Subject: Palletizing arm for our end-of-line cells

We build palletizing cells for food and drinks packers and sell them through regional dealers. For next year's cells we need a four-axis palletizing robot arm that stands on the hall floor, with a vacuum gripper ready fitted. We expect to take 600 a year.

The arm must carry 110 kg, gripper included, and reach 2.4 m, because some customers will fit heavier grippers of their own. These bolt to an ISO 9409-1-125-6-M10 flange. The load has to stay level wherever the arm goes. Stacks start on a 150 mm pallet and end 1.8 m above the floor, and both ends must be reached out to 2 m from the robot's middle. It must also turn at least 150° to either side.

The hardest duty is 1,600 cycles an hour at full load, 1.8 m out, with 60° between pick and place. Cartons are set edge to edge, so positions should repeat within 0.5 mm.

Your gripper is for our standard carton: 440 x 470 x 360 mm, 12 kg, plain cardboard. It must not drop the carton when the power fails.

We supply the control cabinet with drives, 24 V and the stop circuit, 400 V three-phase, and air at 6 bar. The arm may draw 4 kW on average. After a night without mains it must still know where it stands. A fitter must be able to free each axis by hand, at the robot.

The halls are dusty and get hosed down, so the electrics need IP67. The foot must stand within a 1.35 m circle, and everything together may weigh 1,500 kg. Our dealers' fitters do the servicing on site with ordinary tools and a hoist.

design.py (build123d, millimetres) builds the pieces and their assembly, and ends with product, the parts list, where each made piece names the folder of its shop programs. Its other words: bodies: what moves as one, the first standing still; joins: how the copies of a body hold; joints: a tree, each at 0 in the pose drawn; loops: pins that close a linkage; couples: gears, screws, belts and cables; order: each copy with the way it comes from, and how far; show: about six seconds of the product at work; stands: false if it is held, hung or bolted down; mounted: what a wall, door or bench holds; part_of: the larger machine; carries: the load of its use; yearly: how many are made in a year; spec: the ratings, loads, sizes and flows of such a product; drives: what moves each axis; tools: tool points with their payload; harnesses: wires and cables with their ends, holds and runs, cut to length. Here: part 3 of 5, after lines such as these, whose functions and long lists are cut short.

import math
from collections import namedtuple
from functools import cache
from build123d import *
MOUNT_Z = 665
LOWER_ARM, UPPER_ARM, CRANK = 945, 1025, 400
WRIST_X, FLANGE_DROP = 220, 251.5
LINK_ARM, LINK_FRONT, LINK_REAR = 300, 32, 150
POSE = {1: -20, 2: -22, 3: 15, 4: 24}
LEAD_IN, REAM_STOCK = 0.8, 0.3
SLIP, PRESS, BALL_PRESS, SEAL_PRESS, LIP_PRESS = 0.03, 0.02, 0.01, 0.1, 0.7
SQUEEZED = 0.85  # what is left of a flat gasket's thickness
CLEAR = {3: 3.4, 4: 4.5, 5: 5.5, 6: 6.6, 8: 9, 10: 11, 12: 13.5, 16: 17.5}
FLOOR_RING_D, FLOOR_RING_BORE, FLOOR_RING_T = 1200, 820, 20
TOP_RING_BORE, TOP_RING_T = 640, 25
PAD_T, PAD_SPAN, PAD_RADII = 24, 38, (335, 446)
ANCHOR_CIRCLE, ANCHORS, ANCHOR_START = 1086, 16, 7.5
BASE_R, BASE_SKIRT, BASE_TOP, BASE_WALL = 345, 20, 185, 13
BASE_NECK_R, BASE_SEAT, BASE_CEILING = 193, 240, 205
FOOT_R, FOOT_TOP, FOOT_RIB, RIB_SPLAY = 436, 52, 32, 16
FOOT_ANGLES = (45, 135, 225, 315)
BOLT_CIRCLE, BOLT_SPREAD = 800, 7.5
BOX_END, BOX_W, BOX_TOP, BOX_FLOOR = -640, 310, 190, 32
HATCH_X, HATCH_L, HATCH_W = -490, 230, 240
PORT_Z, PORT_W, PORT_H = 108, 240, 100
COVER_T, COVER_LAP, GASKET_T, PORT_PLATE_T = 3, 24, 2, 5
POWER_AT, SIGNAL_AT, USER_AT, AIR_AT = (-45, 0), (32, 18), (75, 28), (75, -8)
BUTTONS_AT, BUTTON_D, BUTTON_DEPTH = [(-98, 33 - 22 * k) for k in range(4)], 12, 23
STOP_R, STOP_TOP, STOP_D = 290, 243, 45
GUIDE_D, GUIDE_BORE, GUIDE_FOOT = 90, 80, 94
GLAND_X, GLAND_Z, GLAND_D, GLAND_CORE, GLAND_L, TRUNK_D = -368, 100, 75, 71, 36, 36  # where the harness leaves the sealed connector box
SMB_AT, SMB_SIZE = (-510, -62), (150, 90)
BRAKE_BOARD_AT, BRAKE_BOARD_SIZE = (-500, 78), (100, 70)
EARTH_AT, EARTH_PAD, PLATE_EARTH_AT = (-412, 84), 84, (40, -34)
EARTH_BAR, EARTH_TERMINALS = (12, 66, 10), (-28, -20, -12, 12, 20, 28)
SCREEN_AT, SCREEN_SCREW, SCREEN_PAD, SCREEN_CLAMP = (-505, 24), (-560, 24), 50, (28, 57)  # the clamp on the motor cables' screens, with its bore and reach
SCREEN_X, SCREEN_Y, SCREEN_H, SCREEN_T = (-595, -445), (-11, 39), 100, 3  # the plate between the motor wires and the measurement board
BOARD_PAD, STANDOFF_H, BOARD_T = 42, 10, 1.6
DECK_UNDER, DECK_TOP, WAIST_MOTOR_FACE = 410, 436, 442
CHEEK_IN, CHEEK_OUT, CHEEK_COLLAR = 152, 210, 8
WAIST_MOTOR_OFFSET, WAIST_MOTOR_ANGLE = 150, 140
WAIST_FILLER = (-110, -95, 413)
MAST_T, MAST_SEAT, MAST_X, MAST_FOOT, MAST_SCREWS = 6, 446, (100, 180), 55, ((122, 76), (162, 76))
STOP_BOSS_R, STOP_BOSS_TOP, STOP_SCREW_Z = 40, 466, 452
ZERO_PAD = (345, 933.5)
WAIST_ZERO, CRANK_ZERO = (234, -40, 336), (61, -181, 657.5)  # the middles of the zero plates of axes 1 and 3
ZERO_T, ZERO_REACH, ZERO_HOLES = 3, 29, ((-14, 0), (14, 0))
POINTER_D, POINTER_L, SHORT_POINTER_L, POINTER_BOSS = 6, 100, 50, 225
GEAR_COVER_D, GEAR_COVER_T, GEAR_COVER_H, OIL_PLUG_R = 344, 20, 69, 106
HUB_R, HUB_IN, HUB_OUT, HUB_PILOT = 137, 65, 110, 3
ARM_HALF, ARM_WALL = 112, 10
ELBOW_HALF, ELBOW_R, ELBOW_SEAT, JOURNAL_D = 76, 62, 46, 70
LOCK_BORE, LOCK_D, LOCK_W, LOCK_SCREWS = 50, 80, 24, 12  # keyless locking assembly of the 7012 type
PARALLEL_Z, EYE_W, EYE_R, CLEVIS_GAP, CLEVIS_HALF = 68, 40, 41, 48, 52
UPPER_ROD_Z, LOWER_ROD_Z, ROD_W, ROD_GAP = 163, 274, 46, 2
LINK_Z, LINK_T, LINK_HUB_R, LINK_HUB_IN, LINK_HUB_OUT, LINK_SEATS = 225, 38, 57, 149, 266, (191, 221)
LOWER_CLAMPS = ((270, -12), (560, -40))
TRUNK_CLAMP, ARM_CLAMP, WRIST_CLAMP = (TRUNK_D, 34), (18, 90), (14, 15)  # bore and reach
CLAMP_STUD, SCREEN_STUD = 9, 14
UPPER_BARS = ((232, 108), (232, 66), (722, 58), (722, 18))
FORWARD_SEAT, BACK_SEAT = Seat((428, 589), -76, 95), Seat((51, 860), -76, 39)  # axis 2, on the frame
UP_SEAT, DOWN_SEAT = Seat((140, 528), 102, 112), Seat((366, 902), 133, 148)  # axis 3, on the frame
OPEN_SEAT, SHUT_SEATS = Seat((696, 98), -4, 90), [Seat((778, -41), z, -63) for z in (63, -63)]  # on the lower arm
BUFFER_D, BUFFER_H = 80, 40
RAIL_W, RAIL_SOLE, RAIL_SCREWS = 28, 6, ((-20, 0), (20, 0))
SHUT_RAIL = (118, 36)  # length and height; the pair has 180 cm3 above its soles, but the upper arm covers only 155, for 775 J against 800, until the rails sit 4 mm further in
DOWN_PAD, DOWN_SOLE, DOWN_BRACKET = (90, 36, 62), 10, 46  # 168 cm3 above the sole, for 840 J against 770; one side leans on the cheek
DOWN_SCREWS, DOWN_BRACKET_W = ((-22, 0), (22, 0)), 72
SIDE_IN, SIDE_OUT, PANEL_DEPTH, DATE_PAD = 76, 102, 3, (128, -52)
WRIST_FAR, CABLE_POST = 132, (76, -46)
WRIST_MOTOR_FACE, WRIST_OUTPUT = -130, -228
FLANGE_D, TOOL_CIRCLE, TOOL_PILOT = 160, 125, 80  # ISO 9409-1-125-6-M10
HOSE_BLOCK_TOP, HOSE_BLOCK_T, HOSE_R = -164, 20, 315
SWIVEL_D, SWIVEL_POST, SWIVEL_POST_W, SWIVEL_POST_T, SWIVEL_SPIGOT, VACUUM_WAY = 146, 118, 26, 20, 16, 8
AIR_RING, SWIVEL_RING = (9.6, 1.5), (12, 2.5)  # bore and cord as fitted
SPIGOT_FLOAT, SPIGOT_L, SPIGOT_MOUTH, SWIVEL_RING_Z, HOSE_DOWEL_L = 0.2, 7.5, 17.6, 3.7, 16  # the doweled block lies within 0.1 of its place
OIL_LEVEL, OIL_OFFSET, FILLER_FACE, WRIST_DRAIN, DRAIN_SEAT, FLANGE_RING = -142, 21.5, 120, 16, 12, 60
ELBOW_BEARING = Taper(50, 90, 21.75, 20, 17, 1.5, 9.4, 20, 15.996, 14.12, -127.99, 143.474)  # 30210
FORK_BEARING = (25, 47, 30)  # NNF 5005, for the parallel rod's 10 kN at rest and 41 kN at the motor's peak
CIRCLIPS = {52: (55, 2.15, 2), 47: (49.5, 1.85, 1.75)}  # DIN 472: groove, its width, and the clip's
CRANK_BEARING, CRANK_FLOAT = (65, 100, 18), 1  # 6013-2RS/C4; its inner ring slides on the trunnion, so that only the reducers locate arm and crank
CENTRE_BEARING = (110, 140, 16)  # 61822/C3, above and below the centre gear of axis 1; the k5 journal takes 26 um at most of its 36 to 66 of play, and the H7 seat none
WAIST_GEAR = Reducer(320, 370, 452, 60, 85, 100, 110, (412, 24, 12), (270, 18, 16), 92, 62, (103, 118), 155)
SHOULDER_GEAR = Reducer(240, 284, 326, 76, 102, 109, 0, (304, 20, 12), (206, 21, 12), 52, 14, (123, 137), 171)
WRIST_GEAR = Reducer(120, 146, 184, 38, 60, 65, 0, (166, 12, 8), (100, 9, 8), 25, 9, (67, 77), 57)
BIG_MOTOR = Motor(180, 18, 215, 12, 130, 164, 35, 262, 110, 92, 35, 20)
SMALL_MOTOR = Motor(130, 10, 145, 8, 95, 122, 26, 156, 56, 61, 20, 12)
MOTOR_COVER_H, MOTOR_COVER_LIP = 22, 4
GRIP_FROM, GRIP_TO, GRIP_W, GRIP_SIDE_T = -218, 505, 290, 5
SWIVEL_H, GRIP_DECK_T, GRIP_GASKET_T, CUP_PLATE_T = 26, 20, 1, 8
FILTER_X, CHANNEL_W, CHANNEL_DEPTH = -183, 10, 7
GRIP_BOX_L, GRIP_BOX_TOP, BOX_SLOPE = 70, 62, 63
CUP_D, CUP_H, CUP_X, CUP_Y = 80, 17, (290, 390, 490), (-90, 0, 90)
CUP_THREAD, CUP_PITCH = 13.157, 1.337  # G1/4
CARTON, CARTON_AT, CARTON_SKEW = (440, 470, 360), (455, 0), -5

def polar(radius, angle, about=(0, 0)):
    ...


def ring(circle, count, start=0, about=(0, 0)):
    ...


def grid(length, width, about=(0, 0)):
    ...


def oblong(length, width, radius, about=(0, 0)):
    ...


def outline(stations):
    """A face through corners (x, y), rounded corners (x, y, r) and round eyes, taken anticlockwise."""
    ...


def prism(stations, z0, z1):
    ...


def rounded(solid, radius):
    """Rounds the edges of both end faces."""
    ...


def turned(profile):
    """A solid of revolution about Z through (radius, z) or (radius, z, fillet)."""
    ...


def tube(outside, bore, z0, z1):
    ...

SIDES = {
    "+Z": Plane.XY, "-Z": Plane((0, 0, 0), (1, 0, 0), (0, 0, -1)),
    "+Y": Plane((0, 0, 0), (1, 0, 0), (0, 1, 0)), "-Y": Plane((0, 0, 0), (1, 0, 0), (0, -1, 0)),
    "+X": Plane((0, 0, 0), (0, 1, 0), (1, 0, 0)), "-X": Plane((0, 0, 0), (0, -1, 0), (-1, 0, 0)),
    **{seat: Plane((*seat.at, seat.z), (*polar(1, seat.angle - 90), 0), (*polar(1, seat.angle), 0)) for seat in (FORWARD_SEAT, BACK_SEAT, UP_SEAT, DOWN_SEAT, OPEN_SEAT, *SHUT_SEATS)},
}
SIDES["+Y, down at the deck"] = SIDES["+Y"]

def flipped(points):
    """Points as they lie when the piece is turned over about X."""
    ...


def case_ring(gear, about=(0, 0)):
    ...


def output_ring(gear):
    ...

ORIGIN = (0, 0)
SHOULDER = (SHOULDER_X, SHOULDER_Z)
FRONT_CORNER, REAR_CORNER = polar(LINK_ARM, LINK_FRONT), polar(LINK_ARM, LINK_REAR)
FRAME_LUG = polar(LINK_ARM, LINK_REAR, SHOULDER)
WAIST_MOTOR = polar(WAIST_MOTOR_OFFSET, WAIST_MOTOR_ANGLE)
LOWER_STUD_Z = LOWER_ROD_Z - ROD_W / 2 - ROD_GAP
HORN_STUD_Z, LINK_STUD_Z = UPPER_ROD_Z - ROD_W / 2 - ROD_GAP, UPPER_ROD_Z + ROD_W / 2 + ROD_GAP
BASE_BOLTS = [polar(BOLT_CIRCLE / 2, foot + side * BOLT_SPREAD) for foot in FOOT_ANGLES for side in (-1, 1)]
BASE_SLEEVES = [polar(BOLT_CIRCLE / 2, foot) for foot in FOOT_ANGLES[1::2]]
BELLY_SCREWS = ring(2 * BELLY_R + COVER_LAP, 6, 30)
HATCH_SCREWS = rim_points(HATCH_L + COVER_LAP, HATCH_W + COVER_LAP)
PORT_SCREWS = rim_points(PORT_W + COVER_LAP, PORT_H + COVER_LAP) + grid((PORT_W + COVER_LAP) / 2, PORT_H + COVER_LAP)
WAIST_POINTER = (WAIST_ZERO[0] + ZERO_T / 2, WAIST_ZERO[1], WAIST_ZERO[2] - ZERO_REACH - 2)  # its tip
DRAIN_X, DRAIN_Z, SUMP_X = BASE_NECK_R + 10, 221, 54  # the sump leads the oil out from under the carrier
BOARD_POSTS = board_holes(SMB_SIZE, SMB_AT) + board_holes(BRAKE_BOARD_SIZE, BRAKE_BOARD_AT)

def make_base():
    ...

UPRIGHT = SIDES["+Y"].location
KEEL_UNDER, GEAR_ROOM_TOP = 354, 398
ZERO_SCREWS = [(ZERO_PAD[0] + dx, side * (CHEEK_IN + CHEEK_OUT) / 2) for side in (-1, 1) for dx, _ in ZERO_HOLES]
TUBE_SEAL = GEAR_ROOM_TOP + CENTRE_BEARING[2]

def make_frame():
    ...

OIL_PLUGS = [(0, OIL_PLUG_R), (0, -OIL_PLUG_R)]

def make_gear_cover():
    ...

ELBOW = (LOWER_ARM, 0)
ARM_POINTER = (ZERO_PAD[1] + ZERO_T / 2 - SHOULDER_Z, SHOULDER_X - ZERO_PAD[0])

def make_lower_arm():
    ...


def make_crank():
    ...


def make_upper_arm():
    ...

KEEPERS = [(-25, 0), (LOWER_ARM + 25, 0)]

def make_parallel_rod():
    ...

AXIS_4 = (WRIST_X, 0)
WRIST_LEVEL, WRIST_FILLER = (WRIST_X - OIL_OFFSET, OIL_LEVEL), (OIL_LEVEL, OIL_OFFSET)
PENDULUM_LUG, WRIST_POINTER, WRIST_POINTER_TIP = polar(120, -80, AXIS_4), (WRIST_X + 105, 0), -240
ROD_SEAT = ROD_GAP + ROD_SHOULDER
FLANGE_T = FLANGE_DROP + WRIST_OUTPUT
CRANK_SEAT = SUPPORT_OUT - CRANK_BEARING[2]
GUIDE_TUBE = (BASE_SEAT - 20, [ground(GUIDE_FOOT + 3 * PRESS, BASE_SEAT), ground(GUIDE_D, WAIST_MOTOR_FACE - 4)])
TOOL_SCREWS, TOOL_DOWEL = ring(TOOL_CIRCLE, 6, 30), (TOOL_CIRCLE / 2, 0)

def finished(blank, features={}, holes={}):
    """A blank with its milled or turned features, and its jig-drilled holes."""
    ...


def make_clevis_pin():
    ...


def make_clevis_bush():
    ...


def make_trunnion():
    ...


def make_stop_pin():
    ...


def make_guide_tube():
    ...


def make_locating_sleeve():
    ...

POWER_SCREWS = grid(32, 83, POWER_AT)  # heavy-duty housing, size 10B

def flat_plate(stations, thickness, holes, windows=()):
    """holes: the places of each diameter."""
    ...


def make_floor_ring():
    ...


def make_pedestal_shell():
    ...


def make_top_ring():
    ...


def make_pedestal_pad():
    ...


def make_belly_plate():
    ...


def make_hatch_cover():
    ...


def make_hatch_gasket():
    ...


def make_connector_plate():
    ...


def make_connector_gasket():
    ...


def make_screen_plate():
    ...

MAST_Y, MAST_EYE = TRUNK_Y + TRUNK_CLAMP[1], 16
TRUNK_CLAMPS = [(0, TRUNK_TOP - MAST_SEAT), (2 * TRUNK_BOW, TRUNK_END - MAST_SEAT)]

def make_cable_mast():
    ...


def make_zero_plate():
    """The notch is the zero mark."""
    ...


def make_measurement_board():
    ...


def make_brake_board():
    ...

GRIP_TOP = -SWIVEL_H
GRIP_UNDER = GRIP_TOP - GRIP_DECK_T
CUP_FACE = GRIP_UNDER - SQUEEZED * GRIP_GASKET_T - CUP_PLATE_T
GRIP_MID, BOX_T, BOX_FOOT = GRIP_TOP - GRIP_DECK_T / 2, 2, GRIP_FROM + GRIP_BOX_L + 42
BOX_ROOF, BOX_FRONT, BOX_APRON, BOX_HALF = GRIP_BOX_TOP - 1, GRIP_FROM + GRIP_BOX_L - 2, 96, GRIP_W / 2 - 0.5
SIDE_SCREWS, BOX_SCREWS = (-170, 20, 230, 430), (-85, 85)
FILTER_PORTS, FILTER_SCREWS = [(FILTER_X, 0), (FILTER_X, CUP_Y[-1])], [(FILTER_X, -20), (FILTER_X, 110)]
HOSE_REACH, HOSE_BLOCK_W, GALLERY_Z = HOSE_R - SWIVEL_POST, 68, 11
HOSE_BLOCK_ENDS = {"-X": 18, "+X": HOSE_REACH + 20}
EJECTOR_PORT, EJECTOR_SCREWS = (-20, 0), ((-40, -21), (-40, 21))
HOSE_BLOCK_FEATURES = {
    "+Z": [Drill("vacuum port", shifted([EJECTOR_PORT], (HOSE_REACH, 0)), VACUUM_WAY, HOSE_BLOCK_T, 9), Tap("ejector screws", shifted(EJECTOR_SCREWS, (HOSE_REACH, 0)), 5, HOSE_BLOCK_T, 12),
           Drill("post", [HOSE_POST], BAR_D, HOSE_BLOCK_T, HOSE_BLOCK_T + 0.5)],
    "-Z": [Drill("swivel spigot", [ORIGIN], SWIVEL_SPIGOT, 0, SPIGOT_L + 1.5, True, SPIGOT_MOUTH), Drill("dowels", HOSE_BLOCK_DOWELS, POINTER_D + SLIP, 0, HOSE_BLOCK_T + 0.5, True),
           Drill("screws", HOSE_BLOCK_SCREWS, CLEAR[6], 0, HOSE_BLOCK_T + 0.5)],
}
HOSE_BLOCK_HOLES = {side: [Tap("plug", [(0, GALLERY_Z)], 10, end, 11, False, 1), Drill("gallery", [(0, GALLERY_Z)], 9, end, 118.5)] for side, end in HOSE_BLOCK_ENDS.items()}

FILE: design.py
def make_gripper_side():
    rim, end = GRIP_TOP + 7, GRIP_TO - 50
    stations = [(GRIP_FROM, CUP_FACE, 2), (end, CUP_FACE, 2), (end, rim, 2), (BOX_FOOT, rim, 3), (GRIP_FROM + GRIP_BOX_L, GRIP_BOX_TOP, 3), (GRIP_FROM, GRIP_BOX_TOP, 2)]
    return flat_plate(stations, GRIP_SIDE_T, {CLEAR[5]: [(x, GRIP_MID) for x in SIDE_SCREWS], 17: grid(24, 26, (GRIP_FROM + 38, GRIP_BOX_TOP - 32))})


def make_gripper_box():
    t, top, front = BOX_T, BOX_ROOF, BOX_FRONT
    toe = polar(BOX_APRON, -BOX_SLOPE, (front, top))
    section = [(GRIP_FROM, GRIP_UNDER), (GRIP_FROM + t, GRIP_UNDER), (GRIP_FROM + t, top - t, t), (front - t * math.tan(math.radians(BOX_SLOPE / 2)), top - t, t),
               polar(t, -BOX_SLOPE - 90, toe), toe, (front, top, 2 * t), (GRIP_FROM, top, 2 * t)]
    with BuildPart() as part:
        extrude(Plane.XZ * outline(section), BOX_HALF, both=True)
        with BuildSketch(Plane.YZ.offset(GRIP_FROM)):
            with Locations(*[(y, GRIP_MID) for y in BOX_SCREWS]):
                Circle(CLEAR[6] / 2)
        extrude(amount=t, mode=Mode.SUBTRACT)
    return part.part


def hose_block_blank():
    back, front = HOSE_BLOCK_ENDS.values()
    return prism(oblong(back + front, HOSE_BLOCK_W, 0, ((front - back) / 2, 0)), 0, HOSE_BLOCK_T)


def make_hose_block():
    return finished(hose_block_blank(), HOSE_BLOCK_FEATURES, HOSE_BLOCK_HOLES)


# ---------------------------------------------------------------- standard parts

HEAD = {4: 7, 5: 8.5, 6: 10, 8: 13, 10: 16, 12: 18, 16: 24}
KEY = {3: 2, 4: 3, 5: 4, 6: 5, 8: 6, 10: 8, 12: 10, 16: 14}
BUTTON = {5: (9.5, 2.75, 3), 6: (10.5, 3.3, 4), 8: (14, 4.4, 5)}


def hexagon(across, z0, z1):
    return prism(ring(across / math.cos(math.pi / 6), 6), z0, z1)


def built(solids, less=()):
    with BuildPart() as part:
        for solid in solids:
            add(solid)
        if less:
            add(list(less), mode=Mode.SUBTRACT)
    return part.part


def at_each(places, solid):
    return [Pos(*at) * solid for at in places]


def shank(d, length):
    return [(0, -length), (d / 2 - 0.6, -length), (d / 2, 0.6 - length), (d / 2, 0)]


@cache
def make_socket_screw(d, length):
    return built([turned([*shank(d, length), (HEAD[d] / 2, 0), (HEAD[d] / 2, 0.9 * d), (0.44 * HEAD[d], d), (0, d)])], [hexagon(KEY[d], 0.45 * d, d)])


@cache
def make_button_screw(d, length):
    head, high, key = BUTTON[d]
    return built([turned([*shank(d, length), (head / 2, 0), (head / 2, 0.15 * high), (0.42 * head, 0.55 * high), (0.25 * head, high), (0, high)])], [hexagon(key, 0.4 * high, high)])


def make_pan_screw():
    return built([turned([*shank(3, 6), (2.8, 0), (2.8, 1.1), (1.6, 2.4), (0, 2.4)])], [prism(oblong(2.8, 0.6, 0), 1, 3), prism(oblong(0.6, 2.8, 0), 1, 3)])


def make_taper_plug():
    return built([turned([*shank(10, 8), (0, 0)])], [hexagon(5, -4, 0)])


def make_base_bolt():
    return built([turned([*shank(24, 90), (0, 0)]), hexagon(36, 0, 15) & turned([(0, 0), (18, 0), (21, 2.2), (21, 12.8), (18, 15), (0, 15)])])


@cache
def make_ring(bore, outside, width):
    """A washer, or a plain ring of a unit."""
    return built([tube(outside, bore, 0, width)])


def make_locking_assembly():
    """Its screws draw two wedge rings together between a slit inner and outer ring; drawn as it grips."""
    bore, screws = LOCK_BORE - PRESS, ring((LOCK_BORE + LOCK_D) / 2, LOCK_SCREWS)
    return built([tube(LOCK_D, bore, 2, LOCK_W - 2), tube(LOCK_D - 4, bore + 4, 0, LOCK_W), at_each(screws, tube(HEAD[8], 0, LOCK_W, LOCK_W + 8))],
                 at_each(screws, hexagon(KEY[8], LOCK_W + 4, LOCK_W + 8)))


def make_anchor():
    """What stands above the floor."""
    return built([tube(16, 0, 0, FLOOR_RING_T + 42), tube(36, 0, FLOOR_RING_T, FLOOR_RING_T + 3), hexagon(24, FLOOR_RING_T + 3, FLOOR_RING_T + 17)])


def make_standoff():
    return built([hexagon(5.5, 0, STANDOFF_H), tube(3, 0, -6, 0)], [tube(3, 0, STANDOFF_H - 7, STANDOFF_H)])


def make_dowel():
    return built([turned([(0, 0), (4, 0), (5 + PRESS / 2, 1), (5 + PRESS / 2, 49), (4, 50), (0, 50)])])


@cache
def make_cable_bar(length):
    return built([turned([(3, 0), (4.4, 0), (5 + 2 * PRESS, 2), (5 + 2 * PRESS, length - 2), (4.4, length), (3, length)])])


def make_cable_clamp(bore, reach, stud=CLAMP_STUD):
    """A split ring on a stem, which ends in a stud or is tapped; the cable runs along X."""
    across = Pos(0, 0, reach) * Rot(0, 90, 0)
    solids = [hexagon(13, 0, reach), across * tube(bore + 7, 0, -9, 9), across * prism(oblong(6, bore + 22, 1), -9, 9)]
    return built(solids + ([turned([*shank(10, stud), (0, 0)])] if stud else []), [across * tube(bore, 0, -9, 9)] + [tube(8, 0, 0, 14)] * (not stud))


def make_cable_gland():
    """Its two halves close round the cables, and its own screws spread it in the bored seat."""
    return built([tube(GLAND_D + 0.4, TRUNK_D, 0, GLAND_L), tube(GLAND_D + 12, TRUNK_D, -4, 0), at_each(ring(58, 4, 45), tube(7, 0, -8, -4))])


def make_cable_bush():
    r = GUIDE_BORE / 2
    return built([turned([(r - 2.5, -12, 1), (r + PRESS, -12, 0.8), (r + PRESS, 0), (r + 5, 0), (r + 5, 7, 1), (r - 2.5, 7, 6)])])


def make_earth_bar():
    width, length, height = EARTH_BAR
    terminals = [(0, y) for y in EARTH_TERMINALS]
    return built([prism(oblong(width, length, 0), 0, height), at_each(terminals, tube(7, 0, height, height + 3))],
                 [tube(CLEAR[6], 0, 0, height), *at_each(terminals, Pos(0, 0, height / 2) * Rot(0, 90, 0) * tube(5, 0, -width, width))])


def make_earth_nut():
    return built([hexagon(10, 0, 5.2)], [tube(6, 0, 0, 5.2)])


@cache
def make_pointer(length):
    r = (POINTER_D + PRESS) / 2
    return built([turned([(0, 0), (r - 1, 0), (r, 1.2), (r, length - 1.2), (r - 1, length), (0, length)])])


LOCK_NUTS = {25: (38, 7, 1.5), 40: (58, 9, 1.5)}  # KM5, KM8: outside, width, pitch


@cache
def make_lock_nut(d):
    outside, width, _ = LOCK_NUTS[d]
    return built([turned([(d / 2, 0), (outside / 2 - 2.5, 0), (outside / 2, 1.5), (outside / 2, width), (d / 2, width)])], at_each(ring(outside, 4), prism(oblong(5, 5, 0), 0, width)))


def make_circlip(bore):
    groove, _, thick = CIRCLIPS[bore]
    return built([tube(groove, bore - 6, 0, thick)], [prism(oblong(20, 12, 0, (bore / 2, 0)), 0, thick)])


@cache
def make_shaft_seal(bore, outside, width):
    a, b = (bore - LIP_PRESS) / 2, (outside + SEAL_PRESS) / 2
    return built([turned([(a, 0), (a + 1.2, 0), (a + 1.6, width - 2), (b - 1.2, width - 2), (b - 1.2, 0), (b, 0), (b, width), (a + 0.6, width), (a, 1.5)])])


@cache
def make_o_ring(bore, cord=3):
    return built([Solid.make_torus((bore + cord) / 2, cord / 2)])


def o_ring_groove(z0, bore, cord=3):
    """In a face. It squeezes the cord by a fifth, as does the next."""
    return tube(bore + 2.4 * cord, bore, z0, z0 + 0.8 * cord)


def spigot_groove(z, bore, cord=3):
    return tube(bore + 2 * cord, bore, z - 0.6 * cord, z + 0.6 * cord)


def ball_track(bore, outside, width, play):
    rim = (bore + outside) / 4 - 2 + play
    return [(rim, 0.8), (rim, 0.2 * width), (rim - 2, 0.2 * width + 2), (rim - 2, 0.8 * width - 2), (rim, 0.8 * width), (rim, width - 0.8)]


@cache
def make_ball_outer(bore, outside, width):
    """The outer ring with its seals and the envelope of its balls or rollers."""
    seal_r, rim = (bore + outside) / 4 + 3.5, outside / 2
    return built([turned([*reversed(ball_track(bore, outside, width, 0.04)), (seal_r, 0.8), (seal_r, 0), (rim, 0, 1), (rim, width, 1), (seal_r, width), (seal_r, width - 0.8)])])


@cache
def make_ball_inner(bore, outside, width):
    (rim, _), *track, _ = ball_track(bore, outside, width, 0)
    return built([turned([(bore / 2, 0, 1), (rim, 0), *track, (rim, width), (bore / 2, width, 1)])])


def raceway(size, angle, z, more):
    return (z - size.apex) * math.tan(math.radians(angle)) + more, z


@cache
def make_taper_outer(size):
    rim = size.outside / 2
    return built([turned([raceway(size, size.angle, 0, 0.04), (rim, 0, size.corner), (rim, size.cup), raceway(size, size.angle, size.cup, 0.04)])])


@cache
def make_taper_inner(size):
    """The inner ring with its rollers and cage."""
    own, long, front = math.tan(math.radians(size.angle - size.lean)), 0.68 * size.cone, size.width - size.cone
    (r0, z0), (r1, z1) = (raceway(size, 2 * size.lean - size.angle, size.width - f * size.cone, 0.05) for f in (0.87, 0.19))
    small, large = r0 + 0.12 * size.roller, r1 + 0.35 * size.roller
    cone = turned([(size.bore / 2, front), (small, front), (small, z0), (r0, z0), (r1, z1), (large, z1), (large, size.width), (size.bore / 2, size.width, size.corner)])
    mid, half = (size.bore + size.outside) / 4 + 0.2 * size.roller, 0.41 * size.cone
    rims = [(mid + side * half * math.tan(math.radians(size.lean)), (z0 + z1) / 2 + side * half) for side in (-1, 1)]
    cage = turned([*rims, *((r - 0.12 * size.roller, z) for r, z in reversed(rims))])
    a, b = size.middle - long / 2, size.middle + long / 2
    roller = Pos(0, 0, size.apex) * Rot(0, size.lean, 0) * turned([(0, a), (a * own, a), (b * own, b), (0, b)])
    return built([cage, [Rot(0, 0, 360 * k / size.rollers) * roller for k in range(size.rollers)], cone])


def make_oil_plug():
    return built([turned([*shank(14, 12), (9.5, 0), (9.5, 3), (0, 3)])], [hexagon(6, -3, 3)])


def make_drain_coupling():
    return built([turned([*shank(14, 12), (0, 0)]), hexagon(22, 0, 8), turned([(0, 8), (13, 8), (13, 36, 4), (0, 36)])])


def make_buffer():
    return built([turned([*shank(12, 20), (BUFFER_D / 2, 0), (BUFFER_D / 2 - 1, BUFFER_H, 4), (0, BUFFER_H)])])


def make_crank_buffer():
    """Screwed from behind into its steel sole, so that no well weakens it."""
    length, width, height = DOWN_PAD
    return built([prism(oblong(length, width, 2), 0, height)], at_each(DOWN_SCREWS, tube(8, 0, 0, DOWN_SOLE + 2)))


def make_buffer_rail(length, height):
    return built([prism(oblong(length, RAIL_W, 2), 0, height)], at_each(RAIL_SCREWS, tube(CLEAR[8], 0, 0, height)) + at_each(RAIL_SCREWS, tube(14, 0, RAIL_SOLE, height)))


# ---------------------------------------------------------------- cycloidal reducers; pins, lobes and teeth are left off

# O-rings: on the shoulder case's pilot, clear of its screws; in each output face; and inside the shoulder's through screws
SHOULDER_RING, OUTPUT_RING, HUB_RING, SPIGOT_RING_Z = SHOULDER_GEAR.body - 4.8, 224, 180, 3.4


def case_bore(gear):
    return (gear.body + gear.output) / 2 + 2


def crank_ring(gear):
    return ring(2 * gear.cranks, 3, 60)


def disc_levels(gear):
    """The two discs lie between the carrier's halves."""
    return round(0.38 * gear.length), round(0.75 * gear.length)


def main_bearing_width(gear):
    return round(0.15 * gear.length)


def main_bearing_levels(gear):
    return 14, gear.length - main_bearing_width(gear) - 2


def make_reducer_case(gear):
    screw = gear.case_screws[2]
    solids = [tube(gear.body - SLIP, 0, 6, gear.length), tube(gear.flange, 0, gear.flange_from, gear.flange_to)]
    first, second = main_bearing_levels(gear)
    groove = spigot_groove(gear.flange_to + SPIGOT_RING_Z, SHOULDER_RING) if gear is SHOULDER_GEAR else o_ring_groove(gear.flange_to - 2.4, gear.body + 2)
    less = [tube(case_bore(gear), 0, 0, first + main_bearing_width(gear) + 0.04), tube(case_bore(gear), 0, second - 0.04, gear.length), tube(case_bore(gear) - 8, 0, 0, gear.length),
            groove, *at_each(case_ring(gear), tube(CLEAR[screw], 0, gear.flange_from, gear.flange_to))]
    if gear.bore:  # the waist's case is scalloped round the screw heads
        solids.append(built([tube(gear.case_screws[0] - 4, 0, 8, gear.flange_from)], at_each(case_ring(gear), tube(30, 0, 0, gear.flange_from))))
    return built(solids, less)


def make_reducer_carrier(gear, through=False):
    screw, (low, high) = gear.output_screws[2], disc_levels(gear)
    solids = [tube(gear.output - SLIP, gear.bore, 0, low), at_each(output_ring(gear), tube(screw + 7, 0, low, high)), tube(gear.output - SLIP, gear.bore or 16, high, gear.length)]
    holes = tube(CLEAR[screw], 0, 0, gear.length) if through else tube(screw, 0, 0, 2 * screw)
    grooves = [o_ring_groove(0, bore) for bore in (OUTPUT_RING, HUB_RING)[:1 + through]]
    if gear is WRIST_GEAR:
        grooves = [o_ring_groove(0, FLANGE_RING), tube(WRIST_DRAIN, 0, 0, gear.length)]
    if gear.bore:
        grooves.append(tube(CENTRE_BEARING[1], 0, gear.length - CENTRE_BEARING[2], gear.length))
    return built(solids, [*grooves, *at_each(output_ring(gear), holes), *at_each(crank_ring(gear), tube(gear.cranks * 0.4, 0, 8, gear.length)), tube(50, 0, 0, HUB_PILOT + 1)])


def make_reducer_disc(gear):
    low, high = disc_levels(gear)
    thick = (high - low) / 2 - 1
    return built([tube(case_bore(gear) - 10, max(gear.bore + 8, WRIST_DRAIN), 0, thick)],
                 at_each(output_ring(gear), tube(gear.output_screws[2] + 11, 0, 0, thick)) + at_each(crank_ring(gear), tube(gear.cranks * 0.6, 0, 0, thick)))


def make_reducer_crankshaft(gear):
    return built([tube(gear.cranks * 0.4, 0, 8, gear.gears[1]), tube(gear.cranks * 0.6, 0, *disc_levels(gear)), tube(2 * (gear.cranks - gear.sun) - 0.4, 0, *gear.gears)])


def make_reducer_bearing(gear):
    return make_ring(gear.output - SLIP, case_bore(gear) - 0.08, main_bearing_width(gear))


def make_reducer_seal(gear):
    return make_shaft_seal(gear.output - SLIP, case_bore(gear), 7)


WAIST_PINION_R, WHEEL_Z = 28, (133, 151)


def make_centre_gear():
    """Its lower journal runs in the reducer's own bearing, and its upper one in the frame's."""
    gear, (journal, _, width), shoulder = WAIST_GEAR, CENTRE_BEARING, GEAR_ROOM_TOP - BASE_SEAT
    return built([tube(journal - 0.08, 0, gear.length - width + 1, gear.gears[0]), tube(2 * gear.sun - 0.4, 0, gear.length + 0.05, WHEEL_Z[0]),
                  tube(2 * (WAIST_MOTOR_OFFSET - WAIST_PINION_R) - 0.4, 0, *WHEEL_Z), tube(journal + 8, 0, WHEEL_Z[1], shoulder), tube(journal + PRESS, 0, shoulder, shoulder + width - 1)],
                 [tube(GUIDE_D + 6, 0, 0, shoulder + width)])


# Input gears, from the motor's face: pitch radius, tip, width of the teeth
WAIST_INPUT, SHOULDER_INPUT, WRIST_INPUT = (WAIST_PINION_R, -69, 20), (SHOULDER_GEAR.sun, -49, 18), (WRIST_GEAR.sun, -31, 12)


def make_key(motor):
    """Parallel key DIN 6885, where it lies in the input gear."""
    wide = round(0.3 * motor.pinion_shank)
    return built([prism(oblong(wide, wide, 0, (motor.pinion_shank / 2, 0)), -4, motor.pinion_shank - 2)])


def make_input_gear(motor, radius, tip, width):
    bottom = motor.pinion_shank + 2
    return built([tube(2 * radius - 0.4, 0, tip, tip + width), tube(motor.pinion_shank - SLIP, 0, tip, bottom)], [tube(CLEAR[round(0.4 * motor.pinion_shank)], 0, tip, bottom), make_key(motor)])


# ---------------------------------------------------------------- servo motors

def octagon(across, corner):
    a, b = across / 2, across / 2 - corner
    return [(x, y, 6) for x, y in ((a, -b), (a, b), (b, a), (-b, a), (-a, b), (-a, -b), (-b, -a), (b, -a))]


def motor_levels(motor):
    """The width of a bearing, and where the stack, the rear wall, the brake and the resolver begin."""
    bearing = motor.shaft / 2
    stack = 2 * bearing + 4
    wall = stack + motor.stack + bearing + 4
    return bearing, stack, wall, wall + bearing, motor.length - 26


def motor_sockets(motor):
    """The mouths of the power and the resolver socket, which look along -Y."""
    return [(x, -motor.body / 2 - 6, motor.length - 20) for x in (14, -14)]


def make_motor_housing(motor):
    bearing, _, wall, brake, _ = motor_levels(motor)
    solids = [prism(octagon(motor.flange, motor.flange / 20), 0, motor.flange_t), prism(octagon(motor.body, motor.corner), motor.flange_t, motor.length), tube(motor.spigot - SLIP, 0, -4, 0),
              prism(octagon(motor.body + 3, motor.corner + 1), wall, motor.length - 42),
              *(Pos(at) * Rot(-90, 0, 0) * tube(d, 0, 0, 8) for at, d in zip(motor_sockets(motor), (24, 16)))]
    solids.append(prism(oblong(66, 8, 2, (0, -motor.body / 2)), motor.length - 38, motor.length - 2))  # outlet plate
    if motor is SMALL_MOTOR:  # connection box
        solids.append(rounded(prism(oblong(32, 64, 6, (-motor.body / 2 - 10, 0)), 60, motor.length - 1), 4))
    less = [tube(2 * motor.shaft + 2, 0, -4, brake), tube(motor.body - 20, 0, bearing, wall), tube(motor.body - 20, 0, brake, motor.length), o_ring_groove(0, motor.spigot + 6),
            *at_each(ring(motor.circle, 4, 45), tube(CLEAR[motor.screw], 0, 0, motor.flange_t)),
            *at_each(ring(motor.circle, 4, 45), tube(HEAD[motor.screw] + 3, 0, motor.flange_t, motor.length))]
    if motor is BIG_MOTOR:  # holes for lifting eyes
        facet = (motor.body - motor.corner) / math.sqrt(2)
        less += [Pos(0, 0, z) * Rot(0, 0, angle) * Rot(0, 90, 0) * tube(8, 0, facet - 12, facet + 3) for z in (42, motor.length - 56) for angle in range(45, 360, 90)]
    return built(solids, less)


def make_motor_cover(motor):
    top = motor.length + MOTOR_COVER_H
    lid = prism(octagon(motor.body + 2 * MOTOR_COVER_LIP, motor.corner + 2 * MOTOR_COVER_LIP), motor.length, top)
    screws = grid(motor.body - 14, motor.body - 2 * motor.corner - 6)
    lid = built([lid.fillet(4, lid.edges().group_by(Axis.Z)[-1])], [tube(motor.body - 20, 0, motor.length, top - 4), *at_each(screws, tube(10, 0, top - 6, top)),
                                                                     *at_each(ring(motor.circle, 4, 45), tube(HEAD[motor.screw] + 3, 0, motor.length, top))])
    return built([lid, at_each(screws, tube(8.5, 4, top - 6, top - 1))])


def make_motor_stator(motor):
    bearing, stack, _, _, _ = motor_levels(motor)
    return built([tube(motor.body - 20, motor.bore, stack, stack + motor.stack), tube(motor.body - 36, motor.bore + 6, stack - bearing, stack + motor.stack + bearing)])


def make_motor_rotor(motor):
    bearing, stack, wall, _, _ = motor_levels(motor)
    seat, screw = motor.pinion_shank, round(0.4 * motor.pinion_shank)
    wide = round(0.3 * seat)
    return built([tube(motor.shaft - 0.06, 0, -8, motor.length), tube(motor.shaft + 6, 0, bearing + 0.05, wall - 0.05), tube(motor.bore - 2, 0, stack, stack + motor.stack)],
                 [tube(seat, 0, -8, seat + 2), tube(screw, 0, seat + 2, seat + 2 + 3 * screw), prism(oblong(wide + 0.4, wide, 0, (seat / 2, 0)), -8, seat)])


def make_motor_bearing(motor):
    return make_ring(motor.shaft, 2 * motor.shaft + 2, motor.shaft / 2)


def make_motor_brake(motor):
    _, _, _, brake, resolver = motor_levels(motor)
    return built([tube(motor.body - 34, motor.shaft + 1, brake, resolver)], [tube(motor.body, motor.body - 50, resolver - 16, resolver - 8)])


def make_motor_resolver(motor):
    return built([tube(2 * motor.shaft, motor.shaft + 1, motor_levels(motor)[4], motor.length)])


# ---------------------------------------------------------------- sockets and pneumatics

def make_power_socket():
    return built([prism(oblong(43, 93, 4), 0, 4), prism(oblong(43, 73, 5), 4, 28), prism(oblong(34, 64, 3), -14, 0)],
                 [prism(oblong(35, 65, 3), 16, 28), *at_each(grid(32, 83), tube(CLEAR[4], 0, 0, 4))])


def make_panel_socket(thread, d, passage=0):
    return built([tube(thread, passage, -14, 0), hexagon(thread + 5, 0, 5), tube(d, 0, 5, 22)], [tube(d - 4, 0, 12, 22), *[tube(passage or 1, 0, -14, 22)] * bool(passage)])


BUTTON_TABS, BUTTON_TRAVEL, BUTTON_PANEL = (-2.5, 2.5), 1.5, 2


def make_button_body():
    tabs = [prism(oblong(0.5, 2.2, 0, (x, 0)), -BUTTON_DEPTH, -18) for x in BUTTON_TABS]
    return built([turned([(0, -18), (5, -18), (5, -12), (BUTTON_D / 2, -12), (BUTTON_D / 2, 0), (7, 0), (7, 0.7), (6.2, 1.5), (0, 1.5)]), tabs], [tube(9.2, 0, -2.6, 1.5)])


def make_button():
    return built([tube(9, 0, -1, 1.8)])


def make_button_nut():
    return built([hexagon(14, -BUTTON_PANEL - 3, -BUTTON_PANEL)], [tube(BUTTON_D + 0.08, 0, -BUTTON_PANEL - 3, 0)])


def make_swivel_rotor():
    return built([tube(SWIVEL_D, 0, -SWIVEL_H, 0), tube(SWIVEL_D + 10, 0, -17, -7), tube(TOOL_PILOT - SLIP, 0, -SWIVEL_H - 5, 5)],
                 [*at_each(TOOL_SCREWS, tube(CLEAR[10], 0, -SWIVEL_H, 0)), Pos(*TOOL_DOWEL) * tube(10, 0, -SWIVEL_H, 0), tube(VACUUM_WAY + 0.5, 0, -SWIVEL_H - 5, -7),
                  Pos(0, 0, -12) * Rot(0, -90, 0) * tube(VACUUM_WAY, 0, 0, SWIVEL_D), o_ring_groove(-SWIVEL_H - 5, *AIR_RING)])


def make_swivel_stator():
    """Its cranked post ends in a spigot that floats on its O-ring in the hose block, which brings the vacuum and keeps it from turning."""
    block, half, rim = HOSE_BLOCK_TOP - HOSE_BLOCK_T + FLANGE_DROP, SWIVEL_POST_T / 2, SWIVEL_D / 2 + 18
    arm = SIDES["+X"].location * prism([(rim - 16, -20), (rim + 3, -20, 3), (SWIVEL_POST + half, 30, 10), (SWIVEL_POST + half, block - 1), (SWIVEL_POST - half, block - 1), (SWIVEL_POST - half, 34, 6), (rim - 6, -2), (rim - 16, -2)],
                                       -SWIVEL_POST_W / 2, SWIVEL_POST_W / 2)
    post, bend = Pos(0, SWIVEL_POST), Vector(0, SWIVEL_POST, 32)
    r, tip = SWIVEL_SPIGOT / 2 - SPIGOT_FLOAT, block + SPIGOT_L
    return built([tube(2 * rim, 0, -22, -2), arm, post * turned([(0, block - 1), (r, block - 1), (r, tip - LEAD_IN), (r - LEAD_IN, tip), (0, tip)])],
                 [tube(SWIVEL_D + 0.1, 0, -22, -2), tube(SWIVEL_D + 18, 0, -17.05, -6.95), post * tube(VACUUM_WAY, 0, 29, tip), Pos(0, 0, -12) * Rot(-90, 0, 0) * tube(VACUUM_WAY + 1, 0, 0, rim + 2),
                  Plane(bend, z_dir=Vector(0, rim - 2, -12) - bend).location * tube(VACUUM_WAY - 0.5, 0, 0, 53), post * spigot_groove(block + SWIVEL_RING_Z, *SWIVEL_RING)])


EJECTOR_H = 26


def make_ejector():
    """The air comes in on top, and leaves by the silencer at the far end."""
    foot = prism(oblong(16, 54, 3, (EJECTOR_SCREWS[0][0], 0)), 0, 6)
    return built([prism(oblong(106, 28, 4, (-35, 0)), 0, EJECTOR_H), foot, Pos(-88, 0, 13) * Rot(0, -90, 0) * tube(20, 0, 0, 18)],
                 [*at_each(EJECTOR_SCREWS, tube(CLEAR[5], 0, 0, 6)), Pos(*EJECTOR_PORT) * tube(VACUUM_WAY, 0, 0, 13), Pos(*EJECTOR_PORT) * o_ring_groove(0, *AIR_RING)])


def make_vacuum_filter():
    return built([prism(oblong(26, 146, 3, (FILTER_X, 45)), 0, 6), rounded(prism(oblong(26, 112, 4, (FILTER_X, 45)), 2, 46), 2)],
                 at_each(FILTER_SCREWS, tube(CLEAR[5], 0, 0, 6)) + at_each(FILTER_PORTS, tube(VACUUM_WAY, 0, 0, 30)) + at_each(FILTER_PORTS, o_ring_groove(0, *AIR_RING))
                 + [Pos(FILTER_X, 96, 30) * Rot(90, 0, 0) * tube(20, 0, 0, 102)])


def make_suction_cup():
    """Drawn as it grips."""
    r = CUP_D / 2
    return built([turned([(2.5, -11), (r - 12, -12), (r - 2, -CUP_H), (r, -CUP_H), (r - 10, -8), (9, -6), (9, 0), (CUP_THREAD / 2, 0), (CUP_THREAD / 2, 7.5), (2.5, 7.5)])])


def make_carton():
    length, width, height = CARTON
    return built([rounded(prism(oblong(length, width, 4), -height, 0), 3)])


# ---------------------------------------------------------------- places

def in_plane(at, angle=0):
    """A link's frame in the arm's plane; at is measured from the middle of the mounting face."""
    return Pos(at[0], 0, MOUNT_Z + at[1]) * Rot(90, 0, 0) * Rot(0, 0, angle)


def up(z):
    return Pos(0, 0, z)


OVER = Rot(180, 0, 0)
LOWER_ANGLE, UPPER_ANGLE = 90 - POSE[2], -POSE[3]
ELBOW_AT = polar(LOWER_ARM, LOWER_ANGLE, SHOULDER)
WRIST_AT = polar(UPPER_ARM, UPPER_ANGLE, ELBOW_AT)
AT_BASE = up(MOUNT_Z) * Rot(0, 0, -POSE[1])
AT_WAIST = up(MOUNT_Z)
AT_FRAME = in_plane(ORIGIN)
AT_SHOULDER = in_plane(SHOULDER)
AT_LOWER = in_plane(SHOULDER, LOWER_ANGLE)
AT_CRANK = in_plane(SHOULDER, UPPER_ANGLE + 180)
AT_UPPER = in_plane(ELBOW_AT, UPPER_ANGLE)
AT_LINK = in_plane(ELBOW_AT)
AT_WRIST = in_plane(WRIST_AT)
AT_PARALLEL = in_plane(polar(-CRANK, UPPER_ANGLE, SHOULDER), LOWER_ANGLE) * up(PARALLEL_Z)
AT_LOWER_ROD = in_plane(FRAME_LUG, LOWER_ANGLE) * up(LOWER_ROD_Z)
AT_UPPER_ROD = in_plane(polar(LINK_ARM, LINK_FRONT, ELBOW_AT), UPPER_ANGLE) * up(UPPER_ROD_Z)
AT_AXIS_4 = AT_WRIST * UPRIGHT * Pos(*AXIS_4)
AT_TOOL = AT_AXIS_4 * up(-FLANGE_DROP) * Rot(0, 0, POSE[4])
AT_HATCH = AT_BASE * Pos(HATCH_X, 0, BOX_TOP)
AT_PORT = AT_BASE * SIDES["-X"].location * Pos(0, PORT_Z, -BOX_END)
AT_PANEL = AT_PORT * up(SQUEEZED * GASKET_T + PORT_PLATE_T)
AT_GLAND = AT_BASE * SIDES["+X"].location * Pos(0, GLAND_Z, GLAND_X)
AT_MAST = AT_WAIST * up(MAST_SEAT)
AT_TRUNK_CLAMPS = [AT_MAST * SIDES["-Y"].location * Pos(*at, -MAST_Y) * Rot(0, 0, turn) for at, turn in zip(TRUNK_CLAMPS, (90, -90))]

AT_SCREEN_CLAMP = AT_BASE * Pos(*SCREEN_AT, SCREEN_PAD + SCREEN_T)
AT_EARTH_BAR = AT_BASE * Pos(*EARTH_AT, EARTH_PAD)
AT_EARTHS = [AT_EARTH_BAR * up(EARTH_BAR[2]), AT_PANEL * Pos(*PLATE_EARTH_AT, -PORT_PLATE_T) * OVER]
AT_DOWN_SEAT = AT_FRAME * SIDES[DOWN_SEAT].location
AT_RAILS = [AT_LOWER * SIDES[seat].location for seat in SHUT_SEATS]
# The first plate only guards the near cheek's reference pad; the others are the zero marks of axes 2, 1 and 3.
AT_ZERO_PLATES = [*(AT_WAIST * Pos(ZERO_PAD[0], y, ZERO_PAD[1]) * Rot(0, 0, 180 * (y > 0)) for _, y in ZERO_SCREWS[::2]),
                  AT_WAIST * Plane(WAIST_ZERO, (0, -1, 0), (1, 0, 0)).location, AT_WAIST * Plane(CRANK_ZERO, (0, 0, 1), (-1, 0, 0)).location]
AT_HOSE_BLOCK = AT_AXIS_4 * Pos(0, SWIVEL_POST, HOSE_BLOCK_TOP - HOSE_BLOCK_T) * Rot(0, 0, 90)
AT_EJECTOR = AT_HOSE_BLOCK * Pos(HOSE_REACH, 0, HOSE_BLOCK_T)
AT_ARM_CLAMPS = [AT_LOWER * Pos(*at, ARM_WALL - ARM_HALF) for at in LOWER_CLAMPS]
AT_WRIST_CLAMP = AT_WRIST * Pos(*CABLE_POST, -WRIST_FAR) * OVER
BOTH = (Pos(), OVER)  # the near side, then the far side

# By axis: the reducer's case, its carrier, and the motor
CASES = {1: AT_WAIST * up(BASE_SEAT), 2: AT_SHOULDER * OVER * up(HUB_OUT), 3: AT_SHOULDER * up(HUB_OUT), 4: AT_AXIS_4 * up(WRIST_OUTPUT)}
CARRIERS = {1: AT_BASE * up(BASE_SEAT), 2: AT_LOWER * OVER * up(HUB_OUT), 3: AT_CRANK * up(HUB_OUT), 4: AT_TOOL * up(FLANGE_T)}
AT_COVERS = [CASES[k] * up(SHOULDER_GEAR.flange_to) for k in (2, 3)]
MOTORS = {1: AT_WAIST * Pos(*WAIST_MOTOR, WAIST_MOTOR_FACE) * Rot(0, 0, WAIST_MOTOR_ANGLE), 2: AT_COVERS[0] * up(GEAR_COVER_H) * Rot(0, 0, 180), 3: AT_COVERS[1] * up(GEAR_COVER_H),
          4: AT_AXIS_4 * up(WRIST_MOTOR_FACE) * Rot(0, 0, 180)}
BIG_MOTORS, SHOULDER_CASES, SHOULDER_CARRIERS = [MOTORS[k] for k in (1, 2, 3)], [CASES[2], CASES[3]], [CARRIERS[2], CARRIERS[3]]
# The studs on the frame, on the link's rear and front corner, and on the wrist's horn
STUDS = [AT_FRAME * Pos(*FRAME_LUG, LOWER_STUD_Z), AT_LINK * Pos(*REAR_CORNER, LOWER_STUD_Z), AT_LINK * Pos(*FRONT_CORNER, LINK_STUD_Z) * OVER, AT_WRIST * Pos(*FRONT_CORNER, HORN_STUD_Z)]
CLEVISES = [AT_PARALLEL * Pos(*at) for at in (ORIGIN, ELBOW)]
ROD_BEARINGS = [at * up(ROD_SEAT) for at in STUDS]
FORK_BEARINGS = [at * up(-FORK_BEARING[2] / 2) for at in CLEVISES]
TAPER_PLUGS = [*(AT_HOSE_BLOCK * SIDES[side].location * Pos(0, GALLERY_Z, end) for side, end in HOSE_BLOCK_ENDS.items()), AT_WRIST * Pos(*WRIST_LEVEL, SIDE_OUT),
               AT_WRIST * SIDES["+X"].location * Pos(*WRIST_FILLER, WRIST_X + FILLER_FACE)]
AIR_RINGS = [AT_TOOL * up(GRIP_TOP - 4.4), *(AT_TOOL * Pos(*at, GRIP_TOP + 0.6) for at in FILTER_PORTS), AT_EJECTOR * Pos(*EJECTOR_PORT, 0.6)]
LINK_BEARINGS = [AT_LINK * up(LINK_SEATS[0]) * OVER, AT_LINK * up(LINK_SEATS[1])]


def placed(places, piece, z=0, points=(ORIGIN,)):
    """Copies of a piece at height z over the points of each place."""
    return [at * Pos(x, y, z) * piece for at in (places if isinstance(places, list) else [places]) for x, y in points]


def stacked(places, piece, levels):
    return [at * up(z) * piece for at in places for z in levels]


def disc_stack(places, gear):
    return stacked(places, make_reducer_disc(gear), (disc_levels(gear)[0], sum(disc_levels(gear)) / 2))


def both(place):
    return [place * side for side in BOTH]


if __name__ == "__main__":
    assembly = Compound(children=[
        make_floor_ring(),  # Floor ring-1
        up(FLOOR_RING_T) * make_pedestal_shell(),  # Pedestal shell-1
        AT_BASE * up(-PAD_T - TOP_RING_T) * make_top_ring(),  # Top ring-1
        *placed([AT_BASE * Rot(0, 0, angle - 90) * Pos(0, BOLT_CIRCLE / 2) for angle in FOOT_ANGLES], make_pedestal_pad(), -PAD_T),  # Pedestal pad
        *placed(Pos(), make_anchor(), 0, ring(ANCHOR_CIRCLE, ANCHORS, ANCHOR_START)),  # Anchor
        *placed(AT_BASE, make_locating_sleeve(), 0, BASE_SLEEVES),  # Locating sleeve

        AT_BASE * make_base(),  # Base-1
        *placed(AT_BASE, make_ring(25, 44, 4), FOOT_TOP, BASE_BOLTS),  # Base washer
        *placed(AT_BASE, make_base_bolt(), FOOT_TOP + 4, BASE_BOLTS),  # Base bolt
        AT_BASE * make_guide_tube(),  # Guide tube-1
        AT_BASE * SIDES["+X"].location * Pos(0, DRAIN_Z, DRAIN_X + 0.5) * make_drain_coupling(),  # Drain coupling-1
        AT_BASE * up(BASE_SKIRT - 2 - COVER_T) * make_belly_plate(),  # Belly plate-1
        *placed(AT_BASE * OVER, make_button_screw(6, 12), COVER_T + 2 - BASE_SKIRT, BELLY_SCREWS),  # Belly screw
        AT_HATCH * make_hatch_gasket(),  # Hatch gasket-1
        AT_HATCH * up(SQUEEZED * GASKET_T) * make_hatch_cover(),  # Hatch cover-1
        *placed(AT_HATCH, make_button_screw(6, 16), SQUEEZED * GASKET_T + COVER_T, HATCH_SCREWS),  # Hatch screw
        AT_PORT * make_connector_gasket(),  # Connector gasket-1
        AT_PORT * up(SQUEEZED * GASKET_T) * make_connector_plate(),  # Connector plate-1
        *placed(AT_PANEL, make_button_screw(6, 16), 0, PORT_SCREWS),  # Connector plate screw
        AT_PANEL * Pos(*POWER_AT) * make_power_socket(),  # Power socket-1
        *placed(AT_PANEL, make_socket_screw(4, 10), 4, POWER_SCREWS),  # Power socket screw
        AT_PANEL * Pos(*SIGNAL_AT) * make_panel_socket(20, 23),  # Signal socket-1
        AT_PANEL * Pos(*USER_AT) * make_panel_socket(16, 12),  # User socket-1
        AT_PANEL * Pos(*AIR_AT) * make_panel_socket(16, 16, 8),  # Air inlet-1
        *placed(AT_PANEL, make_button_body(), 0, BUTTONS_AT),  # Brake button body
        *placed(AT_PANEL, make_button(), 0, BUTTONS_AT),  # Brake button
        *placed(AT_PANEL, make_button_nut(), BUTTON_PANEL - PORT_PLATE_T, BUTTONS_AT),  # Brake button nut
        *placed(AT_BASE, make_standoff(), BOARD_PAD, BOARD_POSTS),  # Standoff
        AT_BASE * Pos(*SMB_AT, BOARD_PAD + STANDOFF_H) * make_measurement_board(),  # Measurement board-1
        AT_BASE * Pos(*BRAKE_BOARD_AT, BOARD_PAD + STANDOFF_H) * make_brake_board(),  # Brake board-1
        *placed(AT_BASE, make_pan_screw(), BOARD_PAD + STANDOFF_H + BOARD_T, BOARD_POSTS),  # Board screw
        *placed(AT_EARTHS, make_ring(6.4, 11, 0.7)),  # Earth washer
        AT_EARTH_BAR * make_earth_bar(),  # Earth bar-1
        AT_EARTHS[0] * up(0.7) * make_socket_screw(6, 20),  # Earth screw-1
        AT_BASE * up(SCREEN_PAD) * make_screen_plate(),  # Screen plate-1
        AT_BASE * Pos(*SCREEN_SCREW, SCREEN_PAD + SCREEN_T) * make_socket_screw(6, 12),  # Screen plate screw-1
        AT_SCREEN_CLAMP * make_cable_clamp(*SCREEN_CLAMP, SCREEN_STUD),  # Screen clamp-1
        AT_PANEL * Pos(*PLATE_EARTH_AT) * make_button_screw(6, 16),  # Earth stud-1
        AT_EARTHS[1] * up(1.7) * make_earth_nut(),  # Earth nut-1
        AT_GLAND * make_cable_gland(),  # Cable gland-1
        *placed([AT_BASE * up(BASE_CEILING) * OVER, AT_BASE * up(GUIDE_TUBE[1][-1].to)], make_cable_bush()),  # Cable bush

        CASES[1] * make_reducer_case(WAIST_GEAR),  # Waist reducer case-1
        CASES[1] * up(6) * make_reducer_seal(WAIST_GEAR),  # Waist reducer seal-1
        CARRIERS[1] * make_reducer_carrier(WAIST_GEAR),  # Waist reducer carrier-1
        *stacked([CARRIERS[1]], make_reducer_bearing(WAIST_GEAR), main_bearing_levels(WAIST_GEAR)),  # Waist reducer bearing
        *disc_stack([CARRIERS[1]], WAIST_GEAR),  # Waist reducer disc
        *placed(CARRIERS[1], make_reducer_crankshaft(WAIST_GEAR), 0, crank_ring(WAIST_GEAR)),  # Waist reducer crankshaft
        CARRIERS[1] * make_centre_gear(),  # Centre gear-1
        CARRIERS[1] * up(WAIST_GEAR.length - CENTRE_BEARING[2]) * make_ring(*CENTRE_BEARING),  # Centre gear lower bearing-1
        AT_WAIST * up(GEAR_ROOM_TOP) * make_ball_outer(*CENTRE_BEARING),  # Centre bearing outer-1
        AT_WAIST * up(GEAR_ROOM_TOP) * make_ball_inner(*CENTRE_BEARING),  # Centre bearing inner-1
        MOTORS[1] * make_input_gear(BIG_MOTOR, *WAIST_INPUT),  # Waist input gear-1
        CASES[1] * up(WAIST_GEAR.flange_to - 1.2) * make_o_ring(WAIST_GEAR.body + 2),  # Waist O-ring-1
        *placed(CASES[1] * OVER, make_socket_screw(12, 45), -WAIST_GEAR.flange_from, case_ring(WAIST_GEAR)),  # Waist case screw
        *placed(AT_BASE * OVER, make_socket_screw(16, 60), -BASE_CEILING, flipped(output_ring(WAIST_GEAR))),  # Waist output screw
        *placed([CARRIERS[1], *SHOULDER_CARRIERS], make_o_ring(OUTPUT_RING), 1.2),  # Output O-ring

        AT_FRAME * make_frame(),  # Frame-1
        AT_WAIST * up(TUBE_SEAL + 2) * make_shaft_seal(GUIDE_D, GUIDE_D + 20, 12),  # Guide tube seal-1
        AT_WAIST * Pos(STOP_R, 0) * make_stop_pin(),  # Stop pin-1
        AT_WAIST * SIDES["+X"].location * Pos(0, STOP_SCREW_Z, STOP_R + STOP_BOSS_R) * make_socket_screw(8, 30),  # Stop pin screw-1
        *placed([*(AT_FRAME * SIDES[seat].location for seat in (FORWARD_SEAT, BACK_SEAT, UP_SEAT)), AT_LOWER * SIDES[OPEN_SEAT].location], make_buffer()),  # Buffer
        AT_DOWN_SEAT * make_crank_buffer(),  # Crank buffer-1
        *placed(AT_DOWN_SEAT * OVER, make_socket_screw(8, 55), DOWN_BRACKET, DOWN_SCREWS),  # Crank buffer screw
        *placed(AT_RAILS, make_buffer_rail(*SHUT_RAIL)),  # Elbow buffer
        *placed(AT_RAILS, make_socket_screw(8, 20), RAIL_SOLE, RAIL_SCREWS),  # Buffer screw
        AT_MAST * make_cable_mast(),  # Cable mast-1
        *placed(AT_MAST, make_socket_screw(10, 20), MAST_T, MAST_SCREWS),  # Cable mast screw
        *placed(AT_TRUNK_CLAMPS, make_cable_clamp(*TRUNK_CLAMP)),  # Frame cable clamp
        *placed(AT_ZERO_PLATES, make_zero_plate()),  # Zero plate
        *placed(AT_ZERO_PLATES, make_socket_screw(6, 12), ZERO_T, ZERO_HOLES),  # Zero plate screw
        *placed([AT_BASE * Pos(*WAIST_POINTER) * OVER, AT_WRIST * UPRIGHT * Pos(*WRIST_POINTER, WRIST_POINTER_TIP)], make_pointer(POINTER_L)),  # Zero pointer
        AT_LOWER * Pos(*ARM_POINTER, 3 - CHEEK_IN) * make_pointer(SHORT_POINTER_L),  # Short zero pointer-1

        *placed(SHOULDER_CASES, make_reducer_case(SHOULDER_GEAR)),  # Shoulder reducer case
        *placed(SHOULDER_CASES, make_reducer_seal(SHOULDER_GEAR), 6),  # Shoulder reducer seal
        *placed(SHOULDER_CARRIERS, make_reducer_carrier(SHOULDER_GEAR, True)),  # Shoulder reducer carrier
        *stacked(SHOULDER_CARRIERS, make_reducer_bearing(SHOULDER_GEAR), main_bearing_levels(SHOULDER_GEAR)),  # Shoulder reducer bearing
        *disc_stack(SHOULDER_CARRIERS, SHOULDER_GEAR),  # Shoulder reducer disc
        *placed(SHOULDER_CARRIERS, make_reducer_crankshaft(SHOULDER_GEAR), 0, crank_ring(SHOULDER_GEAR)),  # Shoulder reducer crankshaft
        *placed(BIG_MOTORS[1:], make_input_gear(BIG_MOTOR, *SHOULDER_INPUT)),  # Shoulder input gear
        *placed(AT_COVERS, make_o_ring(SHOULDER_RING), SPIGOT_RING_Z),  # Shoulder O-ring
        *placed(SHOULDER_CARRIERS, make_o_ring(HUB_RING), 1.2),  # Hub O-ring
        *placed(SHOULDER_CARRIERS, make_socket_screw(12, 140), SHOULDER_GEAR.length, output_ring(SHOULDER_GEAR)),  # Shoulder output screw
        *placed(AT_COVERS, make_gear_cover()),  # Gear cover
        *placed(AT_COVERS, make_socket_screw(12, 60), GEAR_COVER_T - 8, case_ring(SHOULDER_GEAR)),  # Shoulder case screw
        *placed([*(at * Pos(*OIL_PLUGS[0]) for at in BIG_MOTORS[1:]), AT_WAIST * Pos(*WAIST_FILLER)], make_oil_plug()),  # Oil plug
        *placed(BIG_MOTORS[1:], make_drain_coupling(), 0, OIL_PLUGS[1:]),  # Drain coupling

        *placed(BIG_MOTORS, make_motor_housing(BIG_MOTOR)),  # Main motor housing
        *placed(BIG_MOTORS, make_motor_cover(BIG_MOTOR)),  # Main motor cover
        *placed(BIG_MOTORS, make_motor_stator(BIG_MOTOR)),  # Main motor stator
        *placed(BIG_MOTORS, make_motor_rotor(BIG_MOTOR)),  # Main motor rotor
        *stacked(BIG_MOTORS, make_motor_bearing(BIG_MOTOR), (0, motor_levels(BIG_MOTOR)[2])),  # Main motor bearing
        *placed(BIG_MOTORS, make_motor_brake(BIG_MOTOR)),  # Main motor brake
        *placed(BIG_MOTORS, make_motor_resolver(BIG_MOTOR)),  # Main motor resolver
        *placed(BIG_MOTORS, make_o_ring(BIG_MOTOR.spigot + 6), 1.2),  # Main motor O-ring
        *placed(BIG_MOTORS, make_key(BIG_MOTOR)),  # Main motor key
        *placed(BIG_MOTORS, make_socket_screw(12, 35), BIG_MOTOR.flange_t, ring(BIG_MOTOR.circle, 4, 45)),  # Main motor screw
        MOTORS[1] * up(WAIST_INPUT[1]) * OVER * make_socket_screw(8, 110),  # Waist input screw-1
        *placed([at * OVER for at in BIG_MOTORS[1:]], make_socket_screw(8, 90), -SHOULDER_INPUT[1]),  # Shoulder input screw

        AT_LOWER * make_lower_arm(),  # Lower arm-1
        *placed(AT_ARM_CLAMPS, make_cable_clamp(*ARM_CLAMP, 0)),  # Arm cable clamp
        *placed([at * OVER for at in AT_ARM_CLAMPS], make_button_screw(8, 20), ARM_WALL),  # Cable clamp screw
        AT_CRANK * make_crank(),  # Crank-1
        AT_CRANK * make_trunnion(),  # Trunnion-1
        AT_LOWER * up(CRANK_SEAT) * make_ball_outer(*CRANK_BEARING),  # Crank bearing outer-1
        AT_CRANK * up(CRANK_SEAT) * make_ball_inner(*CRANK_BEARING),  # Crank bearing inner-1
        AT_PARALLEL * make_parallel_rod(),  # Parallel rod-1
        *placed(FORK_BEARINGS, make_ball_outer(*FORK_BEARING)),  # Fork bearing outer
        *placed(FORK_BEARINGS, make_ball_inner(*FORK_BEARING)),  # Fork bearing inner
        *placed(FORK_BEARINGS, make_circlip(FORK_BEARING[1]), FORK_BEARING[2]),  # Fork circlip
        *placed(CLEVISES, make_clevis_pin()),  # Clevis pin
        *placed(CLEVISES, make_clevis_bush()),  # Clevis bush
        *placed([at * OVER for at in CLEVISES], make_socket_screw(8, 25), CLEVIS_HALF),  # Bush screw
        *placed(AT_PARALLEL, make_ring(8.4, 16, 1.6), CLEVIS_HALF, KEEPERS),  # Keeper washer
        *placed(AT_PARALLEL, make_button_screw(8, 12), CLEVIS_HALF + 1.6, KEEPERS),  # Keeper screw

        AT_UPPER * make_upper_arm(),  # Upper arm-1
        *placed(AT_UPPER, make_cable_bar(115), -57.5, UPPER_BARS[:2]),  # Short cable bar
        *placed(AT_UPPER, make_cable_bar(180), -136, UPPER_BARS[2:]),  # Cable bar
        *placed(both(AT_UPPER), make_taper_outer(ELBOW_BEARING), ELBOW_SEAT),  # Elbow bearing outer
        *placed(both(AT_UPPER), make_taper_inner(ELBOW_BEARING), ELBOW_SEAT),  # Elbow bearing inner
        *placed(both(AT_UPPER), make_shaft_seal(JOURNAL_D, ELBOW_BEARING[1], 7), ELBOW_HALF - 7.5),  # Elbow seal
